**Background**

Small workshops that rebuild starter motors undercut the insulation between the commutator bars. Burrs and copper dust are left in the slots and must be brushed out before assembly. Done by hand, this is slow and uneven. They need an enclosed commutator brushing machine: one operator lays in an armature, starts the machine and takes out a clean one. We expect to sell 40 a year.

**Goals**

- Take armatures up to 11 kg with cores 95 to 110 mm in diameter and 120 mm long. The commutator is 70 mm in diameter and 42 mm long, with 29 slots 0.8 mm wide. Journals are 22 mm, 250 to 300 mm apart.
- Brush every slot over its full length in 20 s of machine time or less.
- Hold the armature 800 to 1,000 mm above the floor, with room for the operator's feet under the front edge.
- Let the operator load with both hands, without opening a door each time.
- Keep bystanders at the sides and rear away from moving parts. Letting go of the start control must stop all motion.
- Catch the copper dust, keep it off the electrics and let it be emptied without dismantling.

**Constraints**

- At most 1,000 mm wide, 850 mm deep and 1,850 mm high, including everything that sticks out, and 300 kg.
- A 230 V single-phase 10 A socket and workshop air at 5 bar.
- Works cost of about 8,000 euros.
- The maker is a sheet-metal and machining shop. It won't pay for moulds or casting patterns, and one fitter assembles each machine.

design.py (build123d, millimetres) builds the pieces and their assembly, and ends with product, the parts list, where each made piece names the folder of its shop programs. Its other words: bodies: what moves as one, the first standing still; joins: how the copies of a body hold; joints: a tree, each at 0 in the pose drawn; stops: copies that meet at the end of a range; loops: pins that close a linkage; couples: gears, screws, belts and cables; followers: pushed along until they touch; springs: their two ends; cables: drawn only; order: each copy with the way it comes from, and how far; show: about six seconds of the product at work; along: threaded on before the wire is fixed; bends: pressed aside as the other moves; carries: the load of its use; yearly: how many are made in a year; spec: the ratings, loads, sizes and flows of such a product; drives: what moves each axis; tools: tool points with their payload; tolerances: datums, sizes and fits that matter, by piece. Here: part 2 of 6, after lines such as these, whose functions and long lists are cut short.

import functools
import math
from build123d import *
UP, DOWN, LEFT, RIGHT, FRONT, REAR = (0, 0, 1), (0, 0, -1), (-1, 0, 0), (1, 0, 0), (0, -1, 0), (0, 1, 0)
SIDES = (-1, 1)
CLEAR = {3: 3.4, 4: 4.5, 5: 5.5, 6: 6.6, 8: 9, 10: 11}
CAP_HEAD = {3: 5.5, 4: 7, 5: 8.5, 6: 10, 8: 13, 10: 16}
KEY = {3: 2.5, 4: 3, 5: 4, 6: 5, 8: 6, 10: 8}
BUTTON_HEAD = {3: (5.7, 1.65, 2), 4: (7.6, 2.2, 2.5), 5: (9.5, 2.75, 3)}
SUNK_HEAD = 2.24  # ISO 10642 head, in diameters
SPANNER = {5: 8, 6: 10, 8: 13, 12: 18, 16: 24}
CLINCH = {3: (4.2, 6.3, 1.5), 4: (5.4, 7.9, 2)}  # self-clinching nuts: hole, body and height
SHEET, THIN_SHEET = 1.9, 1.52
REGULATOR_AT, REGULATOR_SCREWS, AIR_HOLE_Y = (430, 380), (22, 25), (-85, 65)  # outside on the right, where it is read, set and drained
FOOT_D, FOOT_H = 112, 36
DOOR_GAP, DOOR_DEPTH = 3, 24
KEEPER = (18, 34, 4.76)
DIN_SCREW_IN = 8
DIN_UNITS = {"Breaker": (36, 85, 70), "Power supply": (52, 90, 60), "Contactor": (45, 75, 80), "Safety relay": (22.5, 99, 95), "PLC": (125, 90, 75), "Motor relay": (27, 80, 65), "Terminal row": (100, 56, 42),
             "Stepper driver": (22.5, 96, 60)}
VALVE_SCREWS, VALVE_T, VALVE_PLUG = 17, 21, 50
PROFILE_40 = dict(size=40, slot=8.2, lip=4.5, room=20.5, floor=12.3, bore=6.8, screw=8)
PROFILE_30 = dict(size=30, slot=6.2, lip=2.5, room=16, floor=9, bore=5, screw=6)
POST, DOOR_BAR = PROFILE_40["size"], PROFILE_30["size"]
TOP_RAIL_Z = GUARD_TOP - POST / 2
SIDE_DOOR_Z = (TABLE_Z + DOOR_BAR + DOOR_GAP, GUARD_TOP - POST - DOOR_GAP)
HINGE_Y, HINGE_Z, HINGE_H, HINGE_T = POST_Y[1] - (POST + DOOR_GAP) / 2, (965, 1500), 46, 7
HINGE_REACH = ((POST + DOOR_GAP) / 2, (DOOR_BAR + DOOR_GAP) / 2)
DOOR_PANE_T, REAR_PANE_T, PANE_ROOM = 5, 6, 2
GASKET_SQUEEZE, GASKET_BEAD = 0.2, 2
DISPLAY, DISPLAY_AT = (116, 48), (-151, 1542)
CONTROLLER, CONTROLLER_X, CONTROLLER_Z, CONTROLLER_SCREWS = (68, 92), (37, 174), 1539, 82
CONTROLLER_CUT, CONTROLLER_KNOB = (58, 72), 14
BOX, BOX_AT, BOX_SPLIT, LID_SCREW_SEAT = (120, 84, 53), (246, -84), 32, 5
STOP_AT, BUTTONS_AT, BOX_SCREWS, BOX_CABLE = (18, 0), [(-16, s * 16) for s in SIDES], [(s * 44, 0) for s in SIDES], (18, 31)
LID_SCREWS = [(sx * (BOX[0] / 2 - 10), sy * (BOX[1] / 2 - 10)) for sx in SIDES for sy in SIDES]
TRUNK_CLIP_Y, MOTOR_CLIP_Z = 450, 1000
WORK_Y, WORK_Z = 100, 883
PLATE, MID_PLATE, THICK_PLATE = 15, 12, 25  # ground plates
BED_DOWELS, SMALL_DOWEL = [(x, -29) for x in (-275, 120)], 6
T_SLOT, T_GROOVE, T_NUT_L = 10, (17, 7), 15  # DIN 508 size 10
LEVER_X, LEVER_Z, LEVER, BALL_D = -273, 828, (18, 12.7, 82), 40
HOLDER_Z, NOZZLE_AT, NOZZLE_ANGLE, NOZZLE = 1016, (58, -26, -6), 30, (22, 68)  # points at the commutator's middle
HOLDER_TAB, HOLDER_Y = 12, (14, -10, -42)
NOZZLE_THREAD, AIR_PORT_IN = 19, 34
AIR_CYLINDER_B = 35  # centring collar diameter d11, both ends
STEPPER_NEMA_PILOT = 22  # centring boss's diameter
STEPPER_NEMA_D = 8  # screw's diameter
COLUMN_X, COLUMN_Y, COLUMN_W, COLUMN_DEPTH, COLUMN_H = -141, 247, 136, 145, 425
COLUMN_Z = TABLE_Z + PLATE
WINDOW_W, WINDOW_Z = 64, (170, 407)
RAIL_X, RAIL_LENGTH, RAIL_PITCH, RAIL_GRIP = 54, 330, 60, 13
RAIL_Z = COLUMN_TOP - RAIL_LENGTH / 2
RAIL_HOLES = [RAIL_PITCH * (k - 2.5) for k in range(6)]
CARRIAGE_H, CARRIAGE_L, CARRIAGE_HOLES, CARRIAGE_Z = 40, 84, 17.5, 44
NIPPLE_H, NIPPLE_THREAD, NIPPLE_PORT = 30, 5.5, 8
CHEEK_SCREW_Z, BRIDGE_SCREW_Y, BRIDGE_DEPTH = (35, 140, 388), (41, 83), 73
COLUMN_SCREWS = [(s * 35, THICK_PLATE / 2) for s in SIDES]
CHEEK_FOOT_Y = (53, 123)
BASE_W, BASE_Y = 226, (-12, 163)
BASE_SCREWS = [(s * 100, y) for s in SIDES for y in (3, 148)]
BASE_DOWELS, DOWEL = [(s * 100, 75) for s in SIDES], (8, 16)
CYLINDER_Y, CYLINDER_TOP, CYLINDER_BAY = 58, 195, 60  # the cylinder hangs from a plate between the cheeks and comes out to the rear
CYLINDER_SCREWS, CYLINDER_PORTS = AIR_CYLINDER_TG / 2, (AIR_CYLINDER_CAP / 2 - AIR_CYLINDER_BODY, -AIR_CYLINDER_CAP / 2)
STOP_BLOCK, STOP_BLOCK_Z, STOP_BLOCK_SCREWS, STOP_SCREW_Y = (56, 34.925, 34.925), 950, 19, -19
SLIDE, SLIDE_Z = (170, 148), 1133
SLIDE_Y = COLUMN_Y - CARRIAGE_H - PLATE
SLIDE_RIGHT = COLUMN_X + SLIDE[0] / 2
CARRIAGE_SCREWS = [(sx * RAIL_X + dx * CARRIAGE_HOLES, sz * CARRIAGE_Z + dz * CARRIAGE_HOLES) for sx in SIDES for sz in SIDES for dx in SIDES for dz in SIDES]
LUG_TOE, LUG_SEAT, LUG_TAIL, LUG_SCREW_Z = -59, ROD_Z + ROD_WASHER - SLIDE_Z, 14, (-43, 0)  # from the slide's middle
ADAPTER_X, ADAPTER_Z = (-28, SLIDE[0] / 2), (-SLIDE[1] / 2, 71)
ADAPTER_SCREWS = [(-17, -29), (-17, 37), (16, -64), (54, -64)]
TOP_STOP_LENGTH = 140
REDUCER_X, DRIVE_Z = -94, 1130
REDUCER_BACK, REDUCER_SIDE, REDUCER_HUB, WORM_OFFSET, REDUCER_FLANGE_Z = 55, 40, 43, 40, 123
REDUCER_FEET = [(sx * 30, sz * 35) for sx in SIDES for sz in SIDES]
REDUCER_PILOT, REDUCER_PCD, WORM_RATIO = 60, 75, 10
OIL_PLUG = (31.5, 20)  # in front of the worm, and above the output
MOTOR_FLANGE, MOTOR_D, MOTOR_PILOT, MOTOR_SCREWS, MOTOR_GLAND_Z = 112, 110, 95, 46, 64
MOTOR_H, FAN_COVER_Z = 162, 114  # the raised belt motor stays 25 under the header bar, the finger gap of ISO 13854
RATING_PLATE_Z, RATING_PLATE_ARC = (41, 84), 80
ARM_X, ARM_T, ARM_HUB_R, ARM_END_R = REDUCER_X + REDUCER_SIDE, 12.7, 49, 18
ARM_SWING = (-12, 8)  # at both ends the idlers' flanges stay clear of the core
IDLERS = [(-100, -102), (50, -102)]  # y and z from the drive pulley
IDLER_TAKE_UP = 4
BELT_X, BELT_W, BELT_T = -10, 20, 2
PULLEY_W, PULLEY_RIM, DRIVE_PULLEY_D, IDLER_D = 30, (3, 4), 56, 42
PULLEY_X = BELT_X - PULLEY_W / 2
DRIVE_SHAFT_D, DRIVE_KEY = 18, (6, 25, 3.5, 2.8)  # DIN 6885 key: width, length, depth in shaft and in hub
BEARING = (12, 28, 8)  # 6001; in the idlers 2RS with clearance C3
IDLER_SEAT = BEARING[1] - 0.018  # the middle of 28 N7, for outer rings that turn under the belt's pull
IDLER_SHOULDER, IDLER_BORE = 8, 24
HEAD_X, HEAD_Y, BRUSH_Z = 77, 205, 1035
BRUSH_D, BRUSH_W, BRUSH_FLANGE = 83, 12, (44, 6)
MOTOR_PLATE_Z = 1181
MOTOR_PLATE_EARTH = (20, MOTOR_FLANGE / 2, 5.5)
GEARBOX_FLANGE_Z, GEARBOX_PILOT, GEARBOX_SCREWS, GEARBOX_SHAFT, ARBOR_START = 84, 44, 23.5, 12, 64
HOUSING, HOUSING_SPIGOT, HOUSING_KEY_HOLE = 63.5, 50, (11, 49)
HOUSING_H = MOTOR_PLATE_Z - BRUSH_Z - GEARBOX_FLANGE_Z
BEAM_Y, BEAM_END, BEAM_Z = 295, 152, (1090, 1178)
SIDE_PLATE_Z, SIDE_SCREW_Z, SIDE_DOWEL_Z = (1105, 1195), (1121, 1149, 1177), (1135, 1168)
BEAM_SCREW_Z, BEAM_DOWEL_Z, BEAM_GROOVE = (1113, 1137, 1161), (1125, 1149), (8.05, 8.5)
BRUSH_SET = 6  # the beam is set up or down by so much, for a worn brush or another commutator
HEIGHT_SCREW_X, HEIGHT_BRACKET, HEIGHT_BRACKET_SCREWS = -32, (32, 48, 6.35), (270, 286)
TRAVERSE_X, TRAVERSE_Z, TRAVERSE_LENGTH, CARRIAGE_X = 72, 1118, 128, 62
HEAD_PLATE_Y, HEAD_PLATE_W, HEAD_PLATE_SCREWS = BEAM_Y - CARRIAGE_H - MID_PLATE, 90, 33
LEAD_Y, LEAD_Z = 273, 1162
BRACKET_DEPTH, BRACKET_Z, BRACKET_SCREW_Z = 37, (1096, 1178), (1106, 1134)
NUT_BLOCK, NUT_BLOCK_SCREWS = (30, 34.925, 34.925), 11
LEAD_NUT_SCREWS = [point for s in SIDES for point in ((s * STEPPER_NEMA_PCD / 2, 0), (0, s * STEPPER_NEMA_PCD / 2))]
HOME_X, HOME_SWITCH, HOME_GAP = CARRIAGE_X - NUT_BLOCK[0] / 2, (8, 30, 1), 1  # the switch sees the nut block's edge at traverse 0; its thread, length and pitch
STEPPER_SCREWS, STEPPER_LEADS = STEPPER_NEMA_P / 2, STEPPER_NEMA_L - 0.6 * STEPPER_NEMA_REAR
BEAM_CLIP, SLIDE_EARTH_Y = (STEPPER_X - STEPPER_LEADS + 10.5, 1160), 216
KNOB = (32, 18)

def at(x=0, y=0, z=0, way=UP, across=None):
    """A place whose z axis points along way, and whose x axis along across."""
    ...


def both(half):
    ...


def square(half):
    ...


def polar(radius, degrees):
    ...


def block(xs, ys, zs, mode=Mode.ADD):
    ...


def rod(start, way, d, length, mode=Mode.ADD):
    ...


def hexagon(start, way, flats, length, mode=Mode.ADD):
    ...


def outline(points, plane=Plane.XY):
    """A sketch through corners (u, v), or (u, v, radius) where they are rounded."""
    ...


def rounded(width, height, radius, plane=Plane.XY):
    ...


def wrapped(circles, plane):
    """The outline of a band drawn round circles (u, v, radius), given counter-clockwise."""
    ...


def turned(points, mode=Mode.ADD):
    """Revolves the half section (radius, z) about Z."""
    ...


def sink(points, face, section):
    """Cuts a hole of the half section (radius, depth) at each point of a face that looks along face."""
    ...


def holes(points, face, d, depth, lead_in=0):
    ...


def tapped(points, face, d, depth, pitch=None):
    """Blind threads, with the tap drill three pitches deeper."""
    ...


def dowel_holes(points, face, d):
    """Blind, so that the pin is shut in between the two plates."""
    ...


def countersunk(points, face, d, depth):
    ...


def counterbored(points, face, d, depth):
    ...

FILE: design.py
def make_stop_lever():
    half = LEVER[0] / 2
    with BuildPart() as lever:
        with BuildSketch(Plane.XZ):
            Circle(half)
            Rectangle(LEVER[0], LEVER[2], align=(Align.CENTER, Align.MIN))
            with Locations((0, WORK_Z - LEVER_Z)):
                SlotCenterToCenter(3, 8.3, rotation=90, mode=Mode.SUBTRACT)
        extrude(amount=-LEVER[1])
        holes([(0, 0, 0)], FRONT, 8.2, LEVER[1])
        tapped([(0, LEVER[1] / 2, LEVER[2])], UP, 8, 14.5)
    return lever.part


NOZZLE_WAY = (polar(1, NOZZLE_ANGLE)[0], 0, -polar(1, NOZZLE_ANGLE)[1])
AIR_PORT = Vector(NOZZLE_AT) - Vector(NOZZLE_WAY) * AIR_PORT_IN


def make_nozzle_holder():
    low, high = -18, 17
    face = lambda z: NOZZLE_AT[0] + (z - NOZZLE_AT[2]) * math.tan(math.radians(NOZZLE_ANGLE))
    with BuildPart() as holder:
        extrude(outline([(0, low), (face(low), low), (face(7), 7), (40, high, 40), (0, high)], Plane.XZ.offset(-HOLDER_Y[1])), HOLDER_Y[1] - HOLDER_Y[2], dir=FRONT)
        block((0, HOLDER_TAB), HOLDER_Y[:2], (low, high))
        holes([(HOLDER_TAB, 0, 0)], RIGHT, CLEAR[6], HOLDER_TAB)
        tapped([NOZZLE_AT], NOZZLE_WAY, 12, NOZZLE_THREAD + 3)
        sink([NOZZLE_AT], NOZZLE_WAY, [(2.5, 0), (2.5, AIR_PORT_IN + 4), (0, AIR_PORT_IN + 5.5)])  # air way
        tapped([(AIR_PORT.X, HOLDER_Y[2], AIR_PORT.Z)], FRONT, 6, 12)
    return holder.part


def make_nozzle():
    r, length = NOZZLE[0] / 2, NOZZLE[1]
    with BuildPart() as nozzle:
        turned([(2.5, 30), (3, 29.7), (3, -NOZZLE_THREAD), (5, -NOZZLE_THREAD), (6, 1 - NOZZLE_THREAD), (6, -3), (4.7, -3), (4.7, 0), (r, 0), (r, length - 1), (r - 1, length), (2.5, length)])
    return nozzle.part


# Column and slide


def make_column_base():
    with BuildPart() as base:
        block(both(BASE_W / 2), BASE_Y, (-PLATE, 0))
        fillet(base.edges().filter_by(Axis.Z), 5)
        holes([(x, y, 0) for x, y in BASE_SCREWS], UP, CLEAR[10], PLATE)
        dowel_holes([(x, y, -PLATE) for x, y in BASE_DOWELS], DOWN, DOWEL[0] + 0.02)
        with BuildSketch():
            with Locations((0, CYLINDER_Y - CYLINDER_BAY / 2)):
                RectangleRounded(CYLINDER_BAY, BASE_Y[1], 8, align=(Align.CENTER, Align.MIN))
        extrude(amount=-PLATE, mode=Mode.SUBTRACT)
        countersunk([(x, y, -PLATE) for x, y in COLUMN_SCREWS + CHEEK_FEET], DOWN, 8, PLATE)
    return base.part


CHEEK_X = (COLUMN_W + PLATE) / 2
CHEEK_FEET = [(s * CHEEK_X, y) for s in SIDES for y in CHEEK_FOOT_Y]
BRIDGE_Z = (CYLINDER_TOP + PLATE, COLUMN_H)


def make_column_plate():
    with BuildPart() as plate:
        block(both(COLUMN_W / 2), (0, THICK_PLATE), (0, COLUMN_H))
        extrude(rounded(WINDOW_W, WINDOW_Z[1] - WINDOW_Z[0], 13, Plane(at(0, 0, sum(WINDOW_Z) / 2, FRONT))), THICK_PLATE, dir=REAR, mode=Mode.SUBTRACT)
        holes([(s * RAIL_X, 0, RAIL_Z - COLUMN_Z + z) for s in SIDES for z in RAIL_HOLES], FRONT, 6, THICK_PLATE)
        holes([(s * STOP_BLOCK_SCREWS, 0, STOP_BLOCK_Z - COLUMN_Z) for s in SIDES], FRONT, 8, THICK_PLATE)
        for s, face in zip(SIDES, (LEFT, RIGHT)):
            tapped([(s * COLUMN_W / 2, THICK_PLATE / 2, z) for z in CHEEK_SCREW_Z], face, 8, 17)
        tapped([(x, y, 0) for x, y in COLUMN_SCREWS], DOWN, 8, 17)
    return plate.part


def make_column_cheek():
    """Countersunk in both faces, so that it serves on either side and the slide passes over its screws."""
    with BuildPart() as cheek:
        block(both(PLATE / 2), (0, COLUMN_DEPTH), (0, COLUMN_H))
        for x, face in zip(both(PLATE / 2), (LEFT, RIGHT)):
            countersunk([(x, THICK_PLATE / 2, z) for z in CHEEK_SCREW_Z], face, 8, PLATE)
            countersunk([(x, y, z - PLATE / 2) for y in BRIDGE_SCREW_Y for z in BRIDGE_Z], face, 6, PLATE)
        tapped([(0, y, 0) for y in CHEEK_FOOT_Y], DOWN, 8, 17)
        tapped([(0, COLUMN_DEPTH, MOTOR_CLIP_Z - COLUMN_Z)], REAR, 5, 12)  # for a cable clip
    return cheek.part


def cross_plate(hole):
    """Between the cheeks, with a hole on the cylinder's axis."""
    block(both(COLUMN_W / 2), (THICK_PLATE, THICK_PLATE + BRIDGE_DEPTH), (-PLATE, 0))
    holes([(0, CYLINDER_Y, 0)], UP, hole, PLATE)
    for s, face in zip(SIDES, (LEFT, RIGHT)):
        tapped([(s * COLUMN_W / 2, y, -PLATE / 2) for y in BRIDGE_SCREW_Y], face, 6, 12)


def make_column_bridge():
    with BuildPart() as bridge:
        cross_plate(16)
    return bridge.part


def make_cylinder_plate():
    with BuildPart() as plate:
        cross_plate(AIR_CYLINDER_B + 0.8)
        holes([(x, CYLINDER_Y + y, 0) for x, y in square(CYLINDER_SCREWS)], UP, CLEAR[6], PLATE)
    return plate.part


def make_stop_block():
    with BuildPart() as stop:
        Box(*STOP_BLOCK, align=(Align.CENTER, Align.MAX, Align.CENTER))
        holes([(s * STOP_BLOCK_SCREWS, 0, 0) for s in SIDES], REAR, CLEAR[8], STOP_BLOCK[1])
        holes([(0, STOP_SCREW_Y, STOP_BLOCK[2] / 2)], UP, 12, STOP_BLOCK[2])
    return stop.part


def make_slide_plate():
    w, h = SLIDE[0] / 2, SLIDE[1] / 2
    with BuildPart() as plate:
        extrude(outline([(-w, -h, 8), (w, -h), (w, h), (-w, h, 8)], Plane.XZ), PLATE, dir=REAR)
        counterbored([(x, 0, z) for x, z in CARRIAGE_SCREWS], FRONT, 6, PLATE)
        counterbored([(0, 0, z) for z in LUG_SCREW_Z], FRONT, 8, PLATE)
        holes([(x, 0, z) for x, z in ADAPTER_SCREWS], FRONT, 6, PLATE)
        holes([(s * 8 - RAIL_X - 5, 0, 0) for s in SIDES], FRONT, 4.5, PLATE)  # for a grease gun
        tapped([(w, PLATE / 2, z - SLIDE_Z) for z in SIDE_SCREW_Z], RIGHT, 6, 18)
        dowel_holes([(w, PLATE / 2, z - SLIDE_Z) for z in SIDE_DOWEL_Z], RIGHT, SMALL_DOWEL)
    return plate.part


def make_lift_lug():
    """Reaches from the slide plate through the column's window to the piston rod, which finds its own line in the wide hole before its nut is tightened."""
    toe, seat, top = LUG_TOE, LUG_SEAT, LUG_SEAT + LUG_TAIL
    rod_y = CARRIAGE_H + CYLINDER_Y
    with BuildPart() as lug:
        extrude(outline([(0, toe), (36, toe), (72, seat, 10), (rod_y + 20, seat), (rod_y + 20, top), (0, top)], Plane.YZ), THICK_PLATE / 2, both=True)
        tapped([(0, 0, z) for z in LUG_SCREW_Z], FRONT, 8, 16)
        holes([(0, rod_y, top)], UP, 13.5, LUG_TAIL)
    return lug.part


def make_reducer_adapter():
    with BuildPart() as plate:
        block(ADAPTER_X, (-MID_PLATE, 0), ADAPTER_Z)
        fillet(plate.edges().filter_by(Axis.Y), 4)
        holes([(x, 0, z) for x, z in ADAPTER_SCREWS], REAR, CLEAR[6], MID_PLATE)
        countersunk([(REDUCER_X - COLUMN_X + x, 0, DRIVE_Z - SLIDE_Z + z) for x, z in REDUCER_FEET], REAR, 6, MID_PLATE)
    return plate.part


# Belt head

ARM_SCREW_ANGLES = (45, 135, 225, 315)


def make_arm_plate():
    (front, low), (rear, _) = IDLERS
    with BuildPart() as arm:
        extrude(wrapped([(0, 0, ARM_HUB_R), (front, low, ARM_END_R), (rear, low, ARM_END_R)], Plane.YZ), ARM_T, dir=RIGHT)
        with BuildSketch(Plane.YZ):
            with Locations(((front + rear) / 2, low - 104)):
                Circle(110)  # clears the core
            for angle in ARM_SCREW_ANGLES:
                with BuildLine(mode=Mode.PRIVATE):
                    arc = CenterArc((0, 0), REDUCER_PCD / 2, angle - ARM_SWING[1] + 0.4, ARM_SWING[1] - ARM_SWING[0] - 0.8)
                SlotArc(arc, CLEAR[6])
            with Locations((front, low)):
                SlotCenterToCenter(2 * IDLER_TAKE_UP, BEARING[0])
        extrude(amount=ARM_T, mode=Mode.SUBTRACT)
        holes([(0, 0, 0)], LEFT, REDUCER_PILOT + 0.1, ARM_T, 0.5)
        holes([(0, rear, low)], LEFT, BEARING[0], ARM_T)
    return arm.part


DRIVE_SHAFT_X = REDUCER_X - REDUCER_HUB + 0.5
DRIVE_COLLAR = (2 * REDUCER_HUB - 0.5, PULLEY_X - DRIVE_SHAFT_X)
DRIVE_SHAFT_LENGTH = DRIVE_COLLAR[1] + PULLEY_W - 0.5
DRIVE_KEYS = (REDUCER_X - DRIVE_SHAFT_X, BELT_X - DRIVE_SHAFT_X - 0.5)


def make_drive_shaft():
    r, end = DRIVE_SHAFT_D / 2 - 0.01, DRIVE_SHAFT_LENGTH
    with BuildPart() as shaft:
        turned([(0, 0), (r - 0.5, 0), (r, 0.5), (r, DRIVE_COLLAR[0]), (12, DRIVE_COLLAR[0]), (12, DRIVE_COLLAR[1]), (r, DRIVE_COLLAR[1]), (r, end - 0.5), (r - 0.5, end), (0, end)])
        with BuildSketch(Plane.YZ.offset(DRIVE_SHAFT_D / 2 - DRIVE_KEY[2])):
            with Locations(*[(0, z) for z in DRIVE_KEYS]):
                SlotOverall(DRIVE_KEY[1], DRIVE_KEY[0], rotation=90)
        extrude(amount=DRIVE_KEY[0], mode=Mode.SUBTRACT)
        tapped([(0, 0, 0)], DOWN, 6, 16)
        tapped([(0, 0, end)], UP, 6, 16)
    return shaft.part


def pulley_rim(d):
    wide, high = PULLEY_RIM
    r, flange = d / 2, d / 2 + high
    return [(flange - 0.5, 0), (flange, 0.5), (flange, wide), (r, wide), (r, PULLEY_W - wide), (flange, PULLEY_W - wide), (flange, PULLEY_W - 0.5), (flange - 0.5, PULLEY_W)]


def make_drive_pulley():
    r = DRIVE_SHAFT_D / 2
    with BuildPart() as pulley:
        turned([(r, 0.8), (r + 0.8, 0), *pulley_rim(DRIVE_PULLEY_D), (r, PULLEY_W)])
        block((0, r + DRIVE_KEY[3]), both(DRIVE_KEY[0] / 2), (0, PULLEY_W), Mode.SUBTRACT)
    return pulley.part


def make_idler_pulley():
    r, shoulder, groove = IDLER_SEAT / 2, IDLER_BORE / 2, IDLER_SHOULDER + 2 * BEARING[2]
    with BuildPart() as pulley:
        turned([(shoulder, 0), *pulley_rim(IDLER_D), (r + 0.5, PULLEY_W), (r, PULLEY_W - 0.5), (r, groove + 1.3), (14.7, groove + 1.3), (14.7, groove), (r, groove),
                (r, IDLER_SHOULDER), (shoulder, IDLER_SHOULDER)])  # groove for DIN 472 28 x 1.2
    return pulley.part


AXLE_SEAT = PULLEY_X + IDLER_SHOULDER - ARM_X - ARM_T


def make_idler_axle():
    """From the arm plate's face, z = 0."""
    r, groove = BEARING[0] / 2, AXLE_SEAT + 2 * BEARING[2]
    collar, end = AXLE_SEAT - IDLER_SHOULDER - 1, groove + 3.5
    with BuildPart() as axle:
        turned([(0, -6), (r - 0.55, -6), (r - 0.05, -5.5), (r - 0.05, 0), (11, 0), (11, collar), (8, collar), (8, AXLE_SEAT), (r, AXLE_SEAT),
                (r, groove), (5.75, groove), (5.75, groove + 1.1), (r, groove + 1.1), (r, end - 0.5), (r - 0.5, end), (0, end)])  # groove for DIN 471 12 x 1
        tapped([(0, 0, -6)], DOWN, 8, 18)
    return axle.part


# Brush head


def make_side_plate():
    length = BEAM_Y - SLIDE_Y
    with BuildPart() as plate:
        block((0, PLATE), (0, length), [z - SLIDE_Z for z in SIDE_PLATE_Z])
        holes([(0, PLATE / 2, z - SLIDE_Z) for z in SIDE_SCREW_Z], LEFT, CLEAR[6], PLATE)
        dowel_holes([(0, PLATE / 2, z - SLIDE_Z) for z in SIDE_DOWEL_Z], LEFT, SMALL_DOWEL + 0.02)
        tapped([(PLATE / 2, length, z - SLIDE_Z) for z in BEAM_SCREW_Z], REAR, 6, 18)
        dowel_holes([(PLATE / 2, length, z - SLIDE_Z) for z in BEAM_DOWEL_Z], REAR, DOWEL[0])
        tapped([(PLATE / 2, y - SLIDE_Y, SIDE_PLATE_Z[1] - SLIDE_Z) for y in HEIGHT_BRACKET_SCREWS], UP, 5, 12)
        tapped([(PLATE / 2, SLIDE_EARTH_Y - SLIDE_Y, SIDE_PLATE_Z[1] - SLIDE_Z)], UP, 6, 11)
    return plate.part


BRACKET_X = [s * (TRAVERSE_LENGTH + MID_PLATE) / 2 for s in SIDES]
BEAM_SCREW_X = SLIDE_RIGHT + PLATE / 2
# middle, length between centres, width and depth: the groove for the two dowels, and a slot for each screw
BEAM_SLOTS = [(sum(BEAM_DOWEL_Z) / 2, BEAM_DOWEL_Z[1] - BEAM_DOWEL_Z[0] + 2 * BRUSH_SET + 1, *BEAM_GROOVE), *[(z, 2 * BRUSH_SET + 6 - CLEAR[6], CLEAR[6], PLATE) for z in BEAM_SCREW_Z]]


def make_beam():
    with BuildPart() as beam:
        block((SLIDE_RIGHT - TRAVERSE_X, BEAM_END - TRAVERSE_X), (0, PLATE), [z - TRAVERSE_Z for z in BEAM_Z])
        for z, length, width, depth in BEAM_SLOTS:
            with BuildSketch(Plane.XZ):
                with Locations((BEAM_SCREW_X - TRAVERSE_X, z - TRAVERSE_Z)):
                    SlotCenterToCenter(length, width, rotation=90)
            extrude(amount=-depth, mode=Mode.SUBTRACT)
        tapped([(HEIGHT_SCREW_X - TRAVERSE_X, PLATE / 2, BEAM_Z[1] - TRAVERSE_Z)], UP, 6, 18)
        holes([(HOME_X - TRAVERSE_X, 0, LEAD_Z - TRAVERSE_Z)], FRONT, HOME_SWITCH[0], PLATE)
        holes([(x, 0, 0) for x in both(RAIL_PITCH / 2)], FRONT, 6, PLATE)
        holes([(BEAM_CLIP[0] - TRAVERSE_X, 0, BEAM_CLIP[1] - TRAVERSE_Z)], FRONT, 5, PLATE)
        holes([(x, 0, z - TRAVERSE_Z) for x in BRACKET_X for z in BRACKET_SCREW_Z], FRONT, CLEAR[5], PLATE)
    return beam.part


def make_height_bracket():
    """Lies on the side plate; the beam hangs from it on the height screw."""
    with BuildPart() as bracket:
        Box(*HEIGHT_BRACKET, align=(Align.MIN, Align.MAX, Align.MIN))
        fillet(bracket.edges().filter_by(Axis.Z), 3)
        holes([(PLATE / 2, y - BEAM_Y - PLATE, 0) for y in HEIGHT_BRACKET_SCREWS], DOWN, CLEAR[5], HEIGHT_BRACKET[2])
        holes([(HEIGHT_SCREW_X - SLIDE_RIGHT, -PLATE / 2, 0)], DOWN, 6.2, HEIGHT_BRACKET[2])
    return bracket.part


def lead_bracket(depth, high, bore, lead_in=0):
    """At an end of the rail, where it stops the carriage."""
    low = BRACKET_Z[0] - LEAD_Z
    extrude(outline([(0, low), (0, high), (-depth, high, 6), (-depth, low, 6)], Plane.YZ), MID_PLATE / 2, both=True)
    holes([(-MID_PLATE / 2, LEAD_Y - BEAM_Y, 0)], LEFT, bore, MID_PLATE, lead_in)
    tapped([(0, 0, z - LEAD_Z) for z in BRACKET_SCREW_Z], REAR, 5, 12)


def make_screw_bracket():
    """The short lead screw runs in its motor's bearings alone, and passes freely through this hole."""
    with BuildPart() as bracket:
        lead_bracket(BRACKET_DEPTH, BRACKET_Z[1] - LEAD_Z, STEPPER_NEMA_D + 1.5)
    return bracket.part


def make_stepper_bracket():
    half = BEAM_Y - LEAD_Y
    with BuildPart() as bracket:
        lead_bracket(2 * half, half, STEPPER_NEMA_PILOT, 0.5)
        holes([(MID_PLATE / 2, y - half, z) for y, z in square(STEPPER_SCREWS)], RIGHT, CLEAR[3], MID_PLATE)
    return bracket.part


def make_nut_block():
    """The lead nut has play in its bore, and finds the screw's line before its flange is screwed tight."""
    face, axis = NUT_BLOCK[0] / 2, LEAD_Y - BEAM_Y + CARRIAGE_H
    with BuildPart() as carrier:
        Box(*NUT_BLOCK, align=(Align.CENTER, Align.MIN, Align.CENTER))
        holes([(face, axis, 0)], RIGHT, 11, NUT_BLOCK[0])
        tapped([(face, axis + y, z) for y, z in LEAD_NUT_SCREWS], RIGHT, 3, 8)
        tapped([(0, 0, z) for z in both(NUT_BLOCK_SCREWS)], FRONT, 5, 12)
    return carrier.part


def make_hand_knob():
    r, j, h = KNOB[0] / 2, STEPPER_NEMA_D / 2, KNOB[1]
    with BuildPart() as knob:
        turned([(j, 0.5), (j + 0.5, 0), (r - 1, 0), (r, 1), (r, h - 1), (r - 1, h), (j, h)])
        holes([(r, 0, h / 2)], RIGHT, 5, r)
    return knob.part


def make_head_plate():
    top = MOTOR_PLATE_Z - TRAVERSE_Z
    with BuildPart() as plate:
        block(both(HEAD_PLATE_W / 2), (0, MID_PLATE), (BEAM_Z[0] - TRAVERSE_Z, top))
        counterbored([(CARRIAGE_X - HEAD_X + x, 0, z) for x, z in square(CARRIAGE_HOLES)], FRONT, 6, MID_PLATE)
        counterbored([(CARRIAGE_X - HEAD_X, 0, LEAD_Z - TRAVERSE_Z + z) for z in both(NUT_BLOCK_SCREWS)], FRONT, 5, MID_PLATE)
        tapped([(s * HEAD_PLATE_SCREWS, MID_PLATE / 2, top) for s in SIDES], UP, 6, 18)
    return plate.part


def make_motor_plate():
    with BuildPart() as plate:
        extrude(rounded(MOTOR_FLANGE, MOTOR_FLANGE, 6), MID_PLATE)
        holes([(0, 0, MID_PLATE)], UP, MOTOR_PILOT + 0.05, 3.5, 0.5)
        holes([(0, 0, MID_PLATE)], UP, HOUSING_SPIGOT, MID_PLATE)
        holes([(x, y, MID_PLATE) for x, y in square(MOTOR_SCREWS)], UP, 8, MID_PLATE)
        counterbored([(x, y, MID_PLATE - 3.5) for x, y in square(GEARBOX_SCREWS)], UP, 5, MID_PLATE)
        counterbored([(s * HEAD_PLATE_SCREWS, HEAD_PLATE_Y + MID_PLATE / 2 - HEAD_Y, MID_PLATE) for s in SIDES], UP, 6, MID_PLATE)
        tapped([MOTOR_PLATE_EARTH], REAR, 6, 10)
    return plate.part


def make_coupling_housing():
    with BuildPart() as housing:
        Box(HOUSING, HOUSING, HOUSING_H, align=(Align.CENTER, Align.CENTER, Align.MIN))
        rod((0, 0, HOUSING_H), UP, HOUSING_SPIGOT - 0.05, 3)
        chamfer(housing.edges().group_by(Axis.Z)[-1], 0.5)
        holes([(0, 0, 0)], DOWN, GEARBOX_PILOT + 0.05, HOUSING_H + 3, 0.5)
        holes([(x, y, HOUSING_H) for x, y in square(GEARBOX_SCREWS)], UP, CLEAR[5], HOUSING_H)
        holes([(HOUSING_KEY_HOLE[0], -HOUSING / 2, HOUSING_KEY_HOLE[1])], FRONT, 12, HOUSING / 2)  # reaches the coupling's clamp screw
    return housing.part


ARBOR_FACE = HEAD_Y - WORK_Y - BRUSH_W / 2 - ARBOR_START
ARBOR_END = ARBOR_FACE + 37
ARBOR_SET_SCREW, ARBOR_FLATS = 13, (22, 12)


def make_brush_arbor():
    r, flange = GEARBOX_SHAFT / 2, BRUSH_FLANGE[0] / 2
    with BuildPart() as arbor:
        turned([(0, 0), (12.5, 0), (13, 0.5), (13, ARBOR_FACE - BRUSH_FLANGE[1]), (flange, ARBOR_FACE - BRUSH_FLANGE[1]), (flange, ARBOR_FACE), (r, ARBOR_FACE), (r, ARBOR_END - 1), (r - 1, ARBOR_END), (0, ARBOR_END)])
        sink([(0, 0, 0)], DOWN, [(r + 0.3, 0), (r, 0.3), (r, 26), (0, 29.6)])
        holes([(13, 0, ARBOR_SET_SCREW)], RIGHT, 5, 13)
        for s in SIDES:  # a spanner holds it here while the brush is changed
            block(both(13), (s * ARBOR_FLATS[0] / 2, s * 13), (0, ARBOR_FLATS[1]), Mode.SUBTRACT)
    return arbor.part


def make_brush_flange():
    r, t = BRUSH_FLANGE[0] / 2, BRUSH_FLANGE[1]
    with BuildPart() as flange:
        turned([(6.1, 0), (r, 0), (r, t - 2), (r - 6, t), (6.1, t)])
    return flange.part


# Standard parts


@functools.cache
def cap_screw(d, length):
    with BuildPart() as screw:
        rod((0, 0, 0), UP, CAP_HEAD[d], d)
        rod((0, 0, 0), DOWN, d, length)
        hexagon((0, 0, d), DOWN, KEY[d], 0.55 * d, Mode.SUBTRACT)
    return screw.part


@functools.cache
def button_screw(d, length):
    head, high, key = BUTTON_HEAD[d]
    with BuildPart() as screw:
        turned([(0, -length), (d / 2, -length), (d / 2, 0), (head / 2, 0), (head / 2, 0.2 * high), (0.4 * head, 0.65 * high), (0.24 * head, high), (0, high)])
        hexagon((0, 0, high), DOWN, key, 0.6 * high, Mode.SUBTRACT)
    return screw.part


@functools.cache
def sunk_screw(d, length):
    with BuildPart() as screw:
        turned([(0, -length), (d / 2, -length), (d / 2, (1 - SUNK_HEAD) * d / 2), (SUNK_HEAD * d / 2, 0), (0, 0)])
        hexagon((0, 0, 0), DOWN, 0.63 * d, 0.4 * d, Mode.SUBTRACT)
    return screw.part


def tapping_screw(d, length):
    with BuildPart() as screw:
        turned([(0, -length), (0.1 * d, -length), (d / 2, 0.8 * d - length), (d / 2, 0), (0.95 * d, 0), (0.95 * d, 0.48 * d), (0.64 * d, 0.83 * d), (0, 0.83 * d)])
        for xs, ys in ((0.45 * d, 0.1 * d), (0.1 * d, 0.45 * d)):
            block(both(xs), both(ys), (0.4 * d, d), Mode.SUBTRACT)
    return screw.part


def set_screw(d, length):
    with BuildPart() as screw:
        rod((0, 0, 0), DOWN, d, length)
        hexagon((0, 0, 0), DOWN, d / 2, d / 2, Mode.SUBTRACT)
    return screw.part


def hexagon_bolt(d, length, head):
    with BuildPart() as bolt:
        hexagon((0, 0, 0), UP, SPANNER[d], head)
        rod((0, 0, 0), DOWN, d, length)
    return bolt.part


@functools.cache
def shoulder_screw(shoulder, thread=11, head=5.5):
    with BuildPart() as screw:
        turned([(0, -thread), (3, -thread), (3, 0), (4, 0), (4, shoulder), (6.5, shoulder), (6.5, shoulder + head), (0, shoulder + head)])
        hexagon((0, 0, shoulder + head), DOWN, 4, 0.6 * head, Mode.SUBTRACT)
    return screw.part


def nut(d, height, flats=None):
    with BuildPart() as part:
        hexagon((0, 0, 0), UP, flats or SPANNER[d], height)
        rod((0, 0, 0), UP, d, height, Mode.SUBTRACT)
    return part.part


def lock_nut(d, height, total):
    with BuildPart() as part:
        add(nut(d, height))
        turned([(d / 2, height), (0.47 * SPANNER[d], height), (0.4 * SPANNER[d], total), (d / 2, total)])
    return part.part


@functools.cache
def clinch_nut(d):
    hole, body, height = CLINCH[d]
    with BuildPart() as part:
        turned([(d / 2, -0.9), (hole / 2, -0.9), (hole / 2, 0), (body / 2, 0), (body / 2, height), (d / 2, height)])
    return part.part


def ring(bore, outside, height):
    """Washers, bearing rings and other plain rings, standing on z = 0."""
    with BuildPart() as part:
        rod((0, 0, 0), UP, outside, height)
        rod((0, 0, 0), UP, bore, height, Mode.SUBTRACT)
    return part.part


def pin(d, length, way=UP):
    with BuildPart() as part:
        rod((0, 0, 0), way, d, length)
    return part.part


def diamond_pin(d):
    """Its upper half bears in y only, so that the two pins' distance needn't be exact."""
    with BuildPart() as part:
        rod((0, 0, 0), UP, d, DOWEL[1])
        rod((0, 0, 0), UP, d + 0.02, DOWEL[1] / 2)  # shank p6
        for s in SIDES:
            relief = [(0.11, -0.55), (0.6, -0.55), (0.6, 0.55), (0.11, 0.55), (0.42, 0)]  # in diameters
            extrude(outline([(s * u * d, v * d) for u, v in relief], Plane.XY.offset(DOWEL[1] / 2)), DOWEL[1], dir=UP, mode=Mode.SUBTRACT)
    return part.part


def make_grease_nipple():
    """DIN 71412 A, in a carriage's end cap."""
    with BuildPart() as nipple:
        rod((0, 0, 0), DOWN, 6, NIPPLE_THREAD)
        hexagon((0, 0, 0), UP, 7, 3)
        turned([(0, 3), (3, 3), (2.45, 4.4), (2.45, 5.8), (3.25, 6.8), (3.25, 7.9), (1.6, 10.5), (0, 10.5)])
    return nipple.part


def make_home_switch():
    """Its sensing face is z = 0."""
    with BuildPart() as switch:
        rod((0, 0, 0), UP, *HOME_SWITCH[:2])
        rod((0, 0, HOME_SWITCH[1]), UP, 6, 4)  # lamp and cable outlet
    return switch.part


def cable_clip(d):
    """Screwed down at the origin; the cable runs along y, at x = d / 2 + 8."""
    centre = (d / 2 + 8, d / 2 + 1.2)
    with BuildPart() as clip:
        block((-5, centre[0]), both(5), (0, 2.4))
        rod((centre[0], -5, centre[1]), REAR, d + 2.4, 10)
        rod((centre[0], -5, centre[1]), REAR, d, 10, Mode.SUBTRACT)
        holes([(0, 0, 2.4)], UP, 5.3, 2.4)
    return clip.part


def make_key():
    with BuildPart() as key:
        with BuildSketch():
            SlotOverall(DRIVE_KEY[1], DRIVE_KEY[0])
        extrude(amount=DRIVE_KEY[0])
    return key.part


def slot_nut(profile, d):
    """Slides along x under the lips; the profile's face is z = 0."""
    neck, lip, half = profile["slot"] / 2 - 0.2, profile["lip"], profile["room"] / 2 - 3
    side = [(neck, 1.5 - lip), (neck, -lip), (half, -lip), (half, -lip - 3), (half - 2, -lip - 5)]
    with BuildPart() as part:
        extrude(outline(side + [(-u, v) for u, v in reversed(side)], Plane.YZ), 9, both=True)
        holes([(0, 0, 0)], UP, d, lip + 5)
    return part.part


def make_t_nut():
    with BuildPart() as part:
        block(both(T_NUT_L / 2), both(7.5), (-6, 0))
        block(both(T_NUT_L / 2), both(T_SLOT / 2 - 0.15), (0, 6))
        holes([(0, 0, 6)], UP, 8, 12)
    return part.part


def make_weld_stud():
    with BuildPart() as stud:
        rod((0, 0, 0), UP, 7.5, 1)
        rod((0, 0, 0), UP, 6, 14)
    return stud.part


def grommet(hole, t):
    """In a sheet that lies from z = 0 to t."""
    r = hole / 2
    with BuildPart() as part:
        turned([(r - 3, -2), (r + 2, -2), (r + 2, 0), (r, 0), (r, t), (r + 2, t), (r + 2, t + 2), (r - 3, t + 2)])
    return part.part


def make_ball_knob():
    with BuildPart() as knob:
        with Locations((0, 0, 18)):
            Sphere(BALL_D / 2)
        block(both(BALL_D), both(BALL_D), (-5, 0), Mode.SUBTRACT)
        holes([(0, 0, 0)], DOWN, 8, 16)
    return knob.part


# Cabinet and guard fittings


def make_foot_base():
    r = FOOT_D / 2
    with BuildPart() as base:
        turned([(0, 0), (r - 2, 0), (r, 3), (r, 20, 12), (22, FOOT_H), (0, FOOT_H)])
        holes([(0, 0, FOOT_H)], UP, 20, 16)
    return base.part


def make_foot_stud():
    with BuildPart() as stud:
        rod((0, 0, 0), DOWN, 20, 16)
        hexagon((0, 0, 0), UP, SPANNER[16], 10)
        rod((0, 0, 10), UP, 16, 90)
    return stud.part


LOCK_GRIP = DOOR_DEPTH + KEEPER[2]


def make_lock_barrel():
    with BuildPart() as barrel:
        rod((0, 0, 0), DOWN, 19, LOCK_GRIP - 0.5)
        block(both(10), both(8), (-LOCK_GRIP, 0), Mode.INTERSECT)
        turned([(0, 0), (16, 0), (16, 2), (13.5, 4.5), (0, 4.5)])
        holes([(0, 0, 4.5)], UP, 13.1, 40)
    return barrel.part


def make_lock_plug():
    with BuildPart() as plug:
        rod((0, 0, 4.5), DOWN, 13, LOCK_GRIP + 4.5)
        block(both(4), both(4), (-LOCK_GRIP - 2, -LOCK_GRIP))
        block(both(1.1), both(4), (-10, 4.5), Mode.SUBTRACT)
    return plug.part


def make_lock_cam():
    with BuildPart() as cam:
        extrude(outline([(8, -8, 7), (8, 8, 7), (-30, 8, 4), (-30, -8, 4)], Plane.XY.offset(-LOCK_GRIP)), 2, dir=DOWN)
        block(both(4), both(4), (-LOCK_GRIP - 2, -LOCK_GRIP), Mode.SUBTRACT)
        rod((0, 0, -LOCK_GRIP - 2), DOWN, 13, 3)
    return cam.part


def slot_keys(profile, place):
    """Two lugs that lie in a slot along x, and keep a fitting from turning on its one screw."""
    with Locations(place):
        with Locations(*[(x, 0, 0) for x in both(15)]):
            Box(10, profile["slot"] - 0.2, 0.9, align=(Align.CENTER, Align.CENTER, Align.MAX))

def hinge_leaf(side):
    """side 1: on the post, with the outer knuckles and the pin; side -1: on the door."""
    reach, half, middle = HINGE_REACH[side < 0], HINGE_H / 2, HINGE_H / 4
    with BuildPart() as leaf:
        extrude(outline([(-half, 0), (half, 0), (half, side * (reach + 10), 4), (-half, side * (reach + 10), 4)]), HINGE_T, dir=UP)
        block(both(half), both(HINGE_T), (0, HINGE_T), Mode.SUBTRACT)
        for start, end in ((-half, -middle), (middle, half)) if side > 0 else ((0.1 - middle, middle - 0.1),):
            block((start, end), (0, side * HINGE_T), (0.5, HINGE_T))
            rod((start, 0, HINGE_T), RIGHT, 2 * HINGE_T - 1.2, end - start)
        rod((-half, 0, HINGE_T), RIGHT, 6 if side > 0 else 6.1, HINGE_H, Mode.ADD if side > 0 else Mode.SUBTRACT)
        countersunk([(0, side * reach, HINGE_T)], UP, 6, HINGE_T)
        slot_keys(PROFILE_40 if side > 0 else PROFILE_30, at(0, side * reach))
    return leaf.part


CATCH_DROP = TOP_RAIL_Z - SIDE_DOOR_Z[1] + DOOR_BAR / 2


def make_door_catch():
    """On the top rail's inner face, z = 0, with the magnet and reed contacts in its nose."""
    with BuildPart() as catch:
        block((-CATCH_DROP - 10, 12), both(25), (0, 12))
        fillet(catch.edges().filter_by(Axis.Z), 3)
        block((-CATCH_DROP - 8, 8 - CATCH_DROP), both(22), (DOOR_BAR - POST + 4, 0))
        holes([(0, 0, 12)], UP, CLEAR[5], 12)
        slot_keys(PROFILE_40, at(across=REAR))
    return catch.part


def make_door_strike():
    with BuildPart() as strike:
        extrude(rounded(20, 48, 3), 4)
        countersunk([(0, 0, 4)], UP, 5, 4)
        slot_keys(PROFILE_30, at(across=REAR))
    return strike.part


def make_post_cap():
    with BuildPart() as cap:
        extrude(rounded(POST, POST, POST / 16), 3)
        chamfer(cap.edges().group_by(Axis.Z)[-1], 1)
        r = PROFILE_40["bore"] / 2
        turned([(0, 0), (r - 0.4, 0), *[point for z in (-2, -5, -8) for point in ((r - 0.4, z), (r + 0.2, z))], (r - 0.4, -11), (0, -11)])  # barbed plug
    return cap.part


def gasket(width, height, t, profile):
    """Lies round a pane's edge and along one face, where it is drawn at its free thickness."""
    side = profile["slot"] / 2
    face = (profile["slot"] - t) / (1 - GASKET_SQUEEZE) - side
    with BuildPart() as strip:
        for more, low, mode in ((profile["floor"], -side, Mode.ADD), (profile["floor"] - PANE_ROOM, face, Mode.SUBTRACT), (-GASKET_BEAD, -side, Mode.SUBTRACT)):
            block(both(width / 2 + more), (-more, height + more), (low, side), mode)
    return strip.part


def slot_strip(length):
    """Clips into a slot that runs along x."""
    half, lip = PROFILE_40["slot"] / 2, PROFILE_40["lip"]
    side = [(6, 0.8), (6, 0), (half, 0), (half, -lip), (half + 0.4, -lip), (half - 0.6, -lip - 1.5), (half - 1, -lip - 1.5), (half - 1, 0)]
    with BuildPart() as strip:
        extrude(outline(side + [(-u, v) for u, v in reversed(side)], Plane.YZ), length / 2, both=True)
    return strip.part


# Controls


def make_controller_case():
    with BuildPart() as case:
        extrude(rounded(*CONTROLLER, 3), 4)
        block(both(CONTROLLER_CUT[0] / 2 - 0.5), both(CONTROLLER_CUT[1] / 2 - 0.5), (-85, 0))
        block(both(14), (-32, -8), (-97, -85))  # plug
        block(both(10), (-23, -2), (4, 5.5))  # run switch
        extrude(outline([(-21, 5.5), (-4, 5.5), (-4, 9.5), (-12, 6.5), (-21, 6.5)], Plane.YZ), 7.5, both=True)
        holes([(0, CONTROLLER_KNOB, 4)], UP, 6.1, 12)
        with Locations((0, CONTROLLER_KNOB, 4)):
            with PolarLocations(14, 11, -45, 270, endpoint=True):
                Box(3, 0.6, 0.6, mode=Mode.SUBTRACT)  # ticks of the dial
        holes([(0, s * CONTROLLER_SCREWS / 2, 4) for s in SIDES], UP, CLEAR[3], 4)
    return case.part


def make_controller_knob():
    with BuildPart() as knob:
        turned([(0, -7.8), (3, -7.8), (3, 0.3), (10, 0.3), (10, 2), (7.5, 3), (7, 15), (6, 16), (0, 16)])
        block(both(0.6), (1, 8), (15.4, 16), Mode.SUBTRACT)
    return knob.part


def make_display():
    with BuildPart() as display:
        extrude(rounded(*DISPLAY, 2), 5)
        block(both(DISPLAY[0] / 2 - 3), both(DISPLAY[1] / 2 - 2), (-70, 0))
        block((-46, 40), both(10), (4, 5), Mode.SUBTRACT)
        block((43, 43.8), both(DISPLAY[1] / 2), (4.4, 5), Mode.SUBTRACT)  # seam of the key field
        for y in (-13, 0, 13):
            block((47, 55), (y - 4, y + 4), (5, 6))  # keys
        for s in SIDES:  # spring latches
            extrude(outline([(s * 55, -THIN_SHEET), (s * 55.8, -THIN_SHEET), (s * 55, -8)], Plane.XZ), 8, both=True)
    return display.part


def make_box_base():
    with BuildPart() as base:
        extrude(rounded(*BOX[:2], 9), BOX_SPLIT)
        extrude(rounded(BOX[0] - 5, BOX[1] - 5, 6.5, Plane.XY.offset(3)), BOX_SPLIT, mode=Mode.SUBTRACT)
        for x, y in LID_SCREWS:
            rod((x, y, 3), UP, 13, BOX_SPLIT - 3)
        holes([(x, y, BOX_SPLIT) for x, y in LID_SCREWS], UP, 4, 12)
        holes([(x, y, 3) for x, y in BOX_SCREWS], UP, CLEAR[5], 3)
        holes([(*BOX_CABLE, 3)], UP, 14, 3)
    return base.part


def make_box_lid():
    high = BOX[2] - BOX_SPLIT
    with BuildPart() as lid:
        extrude(rounded(*BOX[:2], 9), high)
        fillet(lid.edges().group_by(Axis.Z)[-1], 4)
        extrude(rounded(BOX[0] - 5, BOX[1] - 5, 6.5), high - 3, mode=Mode.SUBTRACT)
        for x, y in LID_SCREWS:
            rod((x, y, 0), UP, 13, high - 3)
        sink([(x, y, high) for x, y in LID_SCREWS], UP, [(4, 0), (4, LID_SCREW_SEAT), (2.25, LID_SCREW_SEAT), (2.25, high)])
        holes([(*STOP_AT, high)], UP, 22.3, 3)
        holes([(x, y, high) for x, y in BUTTONS_AT], UP, 19.2, 3)
    return lid.part


def make_stop_body():
    with BuildPart() as body:
        turned([(0, -20), (11, -20), (11, 0), (14.75, 0), (14.75, 8), (13.75, 9), (0, 9)])
        block(both(8), both(7), (-44, -20))  # two contact blocks
        sink([(0, 0, 9)], UP, [(12.1, 0), (12.1, 7), (8.1, 7), (8.1, 21)])
    return body.part


def make_stop_head():
    with BuildPart() as head:
        turned([(0, -8), (8, -8), (8, 6.5), (12, 6.5), (12, 13.5), (17, 13.5), (18, 22), (21, 24), (21, 30, 3), (0, 31)])
    return head.part


def make_push_button():
    with BuildPart() as button:
        turned([(0, -28), (7, -28), (7, -18), (9.5, -18), (9.5, 0), (12, 0), (12, 10), (11, 11), (9.5, 11), (9.5, 10), (9, 10), (9, 12.5), (0, 13)])
    return button.part


def make_isolator_handle():
    with BuildPart() as handle:
        extrude(rounded(64, 64, 5), 4)
        rod((0, 0, 4), UP, 50, 10)
        block(both(25), both(6), (14, 32))
        rod((0, 0, 0), DOWN, 22, 14)
    return handle.part


def make_isolator_switch():
    with BuildPart() as switch:
        block(both(24), both(24), (-60, 0))
        holes([(0, 0, 0)], UP, 22, 13)
    return switch.part


def din_rail(length):
    """EN 60715, 35 x 7.5."""
    side = [(13.5, 0), (13.5, 6.5), (17.5, 6.5), (17.5, 7.5), (12.5, 7.5), (12.5, 1)]
    with BuildPart() as rail:
        extrude(outline(side + [(-u, v) for u, v in reversed(side)], Plane.YZ), length / 2, both=True)
        holes([(s * (length / 2 - DIN_SCREW_IN), 0, 1) for s in SIDES], UP, CLEAR[4], 1)
    return rail.part


def din_unit(name):
    """A stepped case whose latches snap over the rail's lips; the backplate is z = 0."""
    width, height, depth = DIN_UNITS[name]
    latch = [(16, 7.5), (16, 22), (17.5, 22), (17.5, 6.5), (16.9, 6.5), (17.7, 4), (19, 4), (19, 22), (20.5, 22), (20.5, 4)]
    side = [*latch, (height / 2, 4), (height / 2, 0.7 * depth), (height / 2 - 14, 0.7 * depth), (height / 2 - 14, depth)]
    with BuildPart() as unit:
        extrude(outline(side + [(-u, v) for u, v in reversed(side)], Plane.YZ), width / 2, both=True)
        ways = int(width // 11)
        holes([((k - (ways - 1) / 2) * 10, s * (height / 2 - 8), 0.7 * depth) for k in range(ways) for s in SIDES], UP, 5, 4)  # terminal screws
    return unit.part


# Air


def make_inlet_body():
    with BuildPart() as body:
        turned([(0, -26), (7, -26), (7, -14), (8, -14), (8, 0), (9, 0), (9, 60), (6, 60), (6, 80), (4.8, 81), (4.8, 85), (6, 86), (6, 90), (5, 96), (0, 96)])
        hexagon((0, 0, 0), UP, 22, 8)
        hexagon((0, 0, 52), UP, 20, 8)
        holes([(0, 0, 96)], UP, 7, 122)
        holes([(0, 0, -26)], DOWN, 8, 14)
    return body.part


def make_inlet_sleeve():
    with BuildPart() as sleeve:
        turned([(9.05, 16), (14, 16), (16, 18), (16, 24), (14, 27), (14, 41), (16, 44), (16, 50), (14, 52), (9.05, 52)])
    return sleeve.part


def make_regulator():
    """Filter regulator with gauge and pressure switch, on its wall bracket."""
    with BuildPart() as unit:
        block(both(28), (-12, 32), (0, 3))
        block(both(8), both(12), (3, 14))
        block(both(9), both(20), (14, 56))
        rod((-24, 0, 35), RIGHT, 22, 48)
        rod((0, 20, 35), REAR, 32, 45)  # knob
        rod((0, -20, 35), FRONT, 36, 70)  # bowl
        rod((0, 0, 56), UP, 40, 18)  # gauge
        block((-44, -24), both(8), (19, 51))  # twin outlet
        block((-42, -26), (-30, -8), (24, 46))  # pressure switch
        holes([(x, REGULATOR_SCREWS[1], 3) for x in both(REGULATOR_SCREWS[0])], UP, CLEAR[4], 3)
        holes([(24, 0, 35)], RIGHT, 8, 52)
        holes([(-44, 0, z) for z in (27, 43)], LEFT, 8, 14)
        block((-32, -27), both(3), (24, 46), Mode.SUBTRACT)
    return unit.part


def valve(ports, exhausts, coils):
    """The places of its outlets and its silencers, and the ends that have a coil."""
    with BuildPart() as unit:
        block(both(30), both(17), (0, VALVE_T))
        for x in exhausts:
            rod((x, -17, 11), FRONT, 13, 22)
        for s in coils:
            block((s * 30, s * 62), both(11), (0, 28))
            block((s * VALVE_PLUG - 10, s * VALVE_PLUG + 10), (11, 36), (2, 24))
        for x in ports:
            rod((x, 17, 11), REAR, 13, 18)
        rod((0, -17, 11), FRONT, 15, 20)
        holes([(x, 35, 11) for x in ports], REAR, 6, 14)
        holes([(0, -37, 11)], FRONT, 8, 14)
        holes([(s * VALVE_SCREWS, 0, VALVE_T) for s in SIDES], UP, CLEAR[4], VALVE_T)
    return unit.part


CHECK_PORTS = (13, 30)  # working air and pilot air
CHECK_FEED = (*polar(1, 60), 0)


def make_check_valve():
    """Lets air in freely, and out through its throttle only while the pilot has pressure. The working port is a twin: feed, and branch to the other valve's pilot."""
    with BuildPart() as fitting:
        rod((0, 0, 0), DOWN, 13.16, 8)
        hexagon((0, 0, 0), UP, 17, 5)
        rod((0, 0, 5), UP, 19, 33)
        rod((0, 0, 38), UP, 9, 14)  # throttle screw
        outlets = [*[(Vector(0, 0, z), RIGHT) for z in CHECK_PORTS], (Vector(0, 0, CHECK_PORTS[0]), CHECK_FEED)]
        for root, way in outlets:
            rod(root + Vector(way) * 5, way, 11, 21)
        for root, way in outlets:
            sink([root + Vector(way) * 26], way, [(3, 0), (3, 14), (2, 14), (2, 25)])
        holes([(0, 0, -8)], DOWN, 6, 24)
    return fitting.part


def make_push_in_fitting():
    with BuildPart() as fitting:
        rod((0, 0, 0), DOWN, 6, 6)
        hexagon((0, 0, 0), UP, 12, 8)
        rod((0, 0, 8), UP, 11.5, 10)
        sink([(0, 0, 18)], UP, [(3, 0), (3, 14), (1.5, 14), (1.5, 24)])
    return fitting.part


def make_reed_switch():
    with BuildPart() as switch:
        block(both(12), both(2.6), (-3.3, 1))
    return switch.part


def make_top_stop():
    with BuildPart() as stop:
        turned([(0, 0), (6.5, 0), (6.5, 8), (8, 8), (8, TOP_STOP_LENGTH - 14), (7, TOP_STOP_LENGTH - 12), (7, TOP_STOP_LENGTH - 1), (6, TOP_STOP_LENGTH), (0, TOP_STOP_LENGTH)])
        hexagon((0, 0, TOP_STOP_LENGTH), DOWN, 8, 8, Mode.SUBTRACT)
    return stop.part


# Guides and drives


def rail_section(play):
    half, waist, high = 11.5 + play, 8.3 + play, 22
    side = [(half, -play), (half, 10), (waist, 12.8), (waist, 15), (half, 17.6), (half, 21 + play), (half - 1, high + play)]
    return outline(side + [(-u, v) for u, v in reversed(side)], Plane.YZ)


def profile_rail(length):
    count = int((length - 16) // RAIL_PITCH) + 1
    with BuildPart() as rail:
        extrude(rail_section(0), length / 2, both=True)
        sink([(RAIL_PITCH * (k - (count - 1) / 2), 0, 22) for k in range(count)], UP, [(5.5, 0), (5.5, 22 - RAIL_GRIP), (3.5, 22 - RAIL_GRIP), (3.5, 22)])
    return rail.part


@functools.cache
def make_carriage():
    with BuildPart() as carriage:
        block(both(29), both(24), (5.5, CARRIAGE_H))
        chamfer(carriage.edges().filter_by(Axis.X).group_by(Axis.Z)[-1], 0.8)
        block(both(CARRIAGE_L / 2), both(23.3), (5.5, CARRIAGE_H - 2))  # end caps with their seals
        extrude(rail_section(0.1), CARRIAGE_L / 2, both=True, mode=Mode.SUBTRACT)
        holes([(x, y, CARRIAGE_H) for x, y in square(CARRIAGE_HOLES)], UP, 6, 8)
        for s in SIDES:
            holes([(s * CARRIAGE_L / 2, 0, NIPPLE_H)], (s, 0, 0), 6, NIPPLE_PORT)  # grease ports
    return carriage.part


def keyed_bore(top, d, key, depth):
    holes([(0, 0, top)], UP, d, depth)
    block((0, d / 2 + key / 2), both(key / 2), (top - depth, top), Mode.SUBTRACT)


@functools.cache
def make_motor_case():
    with BuildPart() as case:
        extrude(rounded(MOTOR_FLANGE, MOTOR_FLANGE, 6), 8)
        rod((0, 0, -3), UP, MOTOR_PILOT, 3)
        rod((0, 0, 8), UP, MOTOR_D, 106)
        with PolarLocations(MOTOR_D / 2, 2):
            with Locations((0, 0, 60)):
                Box(1, 1, 104, mode=Mode.SUBTRACT)  # seams
        with PolarLocations(55.4, 4):
            with Locations((0, 0, 122)):
                Box(4.8, 10, 20)  # lugs for the fan cover
        rod((-50, 0, MOTOR_GLAND_Z), LEFT, 18, 18)
        rod((0, 0, 14), UP, 100, 90, Mode.SUBTRACT)
        rod((0, 0, 3), UP, 35, 111, Mode.SUBTRACT)
        rod((0, 0, -3), UP, 15.4, 6, Mode.SUBTRACT)
        rod((-49, 0, MOTOR_GLAND_Z), LEFT, 10, 20, Mode.SUBTRACT)
        holes([(x, y, 8) for x, y in square(MOTOR_SCREWS)], UP, CLEAR[8], 8)
    return case.part


@functools.cache
def make_motor_stator():
    """Lamination stack and winding heads."""
    with BuildPart() as stator:
        turned([(27.5, 34), (30, 34), (30, 20, 5), (46, 20, 5), (46, 34), (50, 34), (50, 84), (46, 84), (46, 98, 5), (30, 98, 5), (30, 84), (27.5, 84)])
    return stator.part


@functools.cache
def make_motor_rotor():
    """Keyed shaft, cage, tachogenerator magnet and fan."""
    with BuildPart() as rotor:
        turned([(0, -35), (7, -35), (7, -3), (7.5, -3), (7.5, 13), (10, 13), (10, 28), (25, 28), (27.2, 34), (27.2, 84), (25, 90), (10, 90), (10, 104), (7.5, 104),
                (7.5, 117), (18, 117), (18, 127), (7.5, 127), (7.5, 135), (48, 135), (48, 137), (14, 137), (14, 155), (0, 155)])
        block((0, 9), both(2.5), (-33, -10))
        with PolarLocations(30, 8):
            with Locations((0, 0, 145)):
                Box(35, 1.5, 18)
    return rotor.part


@functools.cache
def make_fan_cover():
    rim, high = Plane.XY.offset(FAN_COVER_Z), MOTOR_H - FAN_COVER_Z
    with BuildPart() as cover:
        extrude(rounded(118, 118, 54, rim), high)
        fillet(cover.edges().group_by(Axis.Z)[-1], 4)
        extrude(rounded(115.6, 115.6, 52.8, rim), high - 2.5, mode=Mode.SUBTRACT)
        with BuildSketch(Plane.XY.offset(MOTOR_H)):
            with PolarLocations(32, 12):
                SlotOverall(26, 6)
        extrude(amount=-3, mode=Mode.SUBTRACT)
        for way in (LEFT, RIGHT, FRONT, REAR):
            rod((59 * way[0], 59 * way[1], 126), way, 6, 2)  # screw heads
    return cover.part


def make_rating_plate():
    with BuildPart() as plate:
        with BuildSketch(Plane.XY.offset(RATING_PLATE_Z[0])):
            with BuildLine():
                inner, outer = (CenterArc((0, 0), MOTOR_D / 2 + t, -RATING_PLATE_ARC / 2, RATING_PLATE_ARC) for t in (0, 0.5))
                Line(inner @ 0, outer @ 0)
                Line(inner @ 1, outer @ 1)
            make_face()
        extrude(amount=RATING_PLATE_Z[1] - RATING_PLATE_Z[0])
    return plate.part


def make_reducer_housing():
    """About the output axis, X, with the worm upright in front of it."""
    y = -WORM_OFFSET
    with BuildPart() as housing:
        block(both(36), (y - 22, REDUCER_BACK), both(50))
        fillet(housing.edges().filter_by(Axis.X), 6)
        block(both(39.5), (46, REDUCER_BACK), both(48))
        rod((0, y - 4, -50), UP, 54, 100)
        for x in (-12, -4, 4, 12):
            block((x - 1.2, x + 1.2), (y - 33, y), (-44, 8))  # cooling ribs
        rod((0, y - 24, OIL_PLUG[1]), FRONT, 19, OIL_PLUG[0] - 24)  # seat of the oil plug
        holes([(0, y - OIL_PLUG[0], OIL_PLUG[1])], FRONT, 10, 16)
        for sx in SIDES:
            for sz in SIDES:
                block((sx * 22, sx * 39.5), (y - 35, y - 12), (sz * 24, sz * 48))
        holes([(sx * 31, y - 35, sz * z) for sx in SIDES for sz in SIDES for z in (32, 41)], FRONT, 6.5, 10)
        rod((-36, 0, 0), RIGHT, 62, 72, Mode.SUBTRACT)
        for s, face in zip(SIDES, (LEFT, RIGHT)):
            holes([(s * 36, 0, 0)], face, 84, 10)
        rod((0, y, -41), UP, 35, 91, Mode.SUBTRACT)
        holes([(x, REDUCER_BACK, z) for x, z in REDUCER_FEET], REAR, 6, 10)
    return housing.part


def make_oil_plug():
    with BuildPart() as plug:
        turned([(0, -8), (5, -8), (5, 0), (8.5, 0), (8.5, 2.5), (8, 3), (0, 3)])
        hexagon((0, 0, 3), DOWN, 5, 4, Mode.SUBTRACT)
    return plug.part


def make_reducer_cover():
    """Its seat is z = 0."""
    with BuildPart() as cover:
        turned([(27.5, -14), (42, -14), (42, -4), (45, -4), (45, 0), (REDUCER_PILOT / 2, 0), (REDUCER_PILOT / 2, 2.5), (REDUCER_PILOT / 2 - 0.5, 3), (21, 3), (21, 2), (15.1, 2), (15.1, -1), (27.5, -1)])
        holes([(*polar(REDUCER_PCD / 2, a), 0) for a in ARM_SCREW_ANGLES], UP, 6, 12)
    return cover.part


def make_reducer_bell():
    """Motor adapter; the motor's seat is z = 0."""
    foot = 50 - REDUCER_FLANGE_Z
    with BuildPart() as bell:
        extrude(rounded(MOTOR_FLANGE, MOTOR_FLANGE, 6), 10, dir=DOWN)
        with BuildSketch(Plane.XY.offset(-10)):
            RectangleRounded(88, 84, 22)
            with PolarLocations(43, 4):
                with GridLocations(0, 18, 1, 3):
                    Rectangle(4, 3)  # ribs
        extrude(amount=foot + 10)
        sink([(0, 0, 0)], UP, [(MOTOR_PILOT / 2, 0), (MOTOR_PILOT / 2, 4), (36, 4), (36, -foot - 8), (13, -foot - 8), (13, -foot)])
        holes([(x, y, 0) for x, y in square(MOTOR_SCREWS)], UP, 8, 10)
    return bell.part


def make_reducer_worm():
    top = REDUCER_FLANGE_Z - 6
    with BuildPart() as worm:
        turned([(0, -40.5), (8.5, -40.5), (8.5, -31), (10, -31), (10, -18), (12, -16), (12, 16), (10, 18), (10, 31), (8.5, 31), (8.5, 50), (12.5, 50), (12.5, top), (0, top)])
        keyed_bore(top, 14, 5, 31)
    return worm.part


def make_reducer_wheel():
    r = WORM_OFFSET - 12.3
    with BuildPart() as wheel:
        side = [(15, REDUCER_HUB), (15, 26), (18, 26), (18, 11), (r, 11)]
        turned([(0, REDUCER_HUB), *side, *[(u, -v) for u, v in reversed(side)], (0, -REDUCER_HUB)])
        keyed_bore(REDUCER_HUB, DRIVE_SHAFT_D, DRIVE_KEY[0], 2 * REDUCER_HUB)
    return wheel.part


def make_belt():
    wheels = [(0, 0, DRIVE_PULLEY_D / 2), *[(y, z, IDLER_D / 2) for y, z in IDLERS]]
    with BuildPart() as belt:
        extrude(wrapped([(y, z, r + BELT_T) for y, z, r in wheels], Plane.YZ), BELT_W / 2, both=True)
        extrude(wrapped(wheels, Plane.YZ), BELT_W / 2, both=True, mode=Mode.SUBTRACT)
    return belt.part
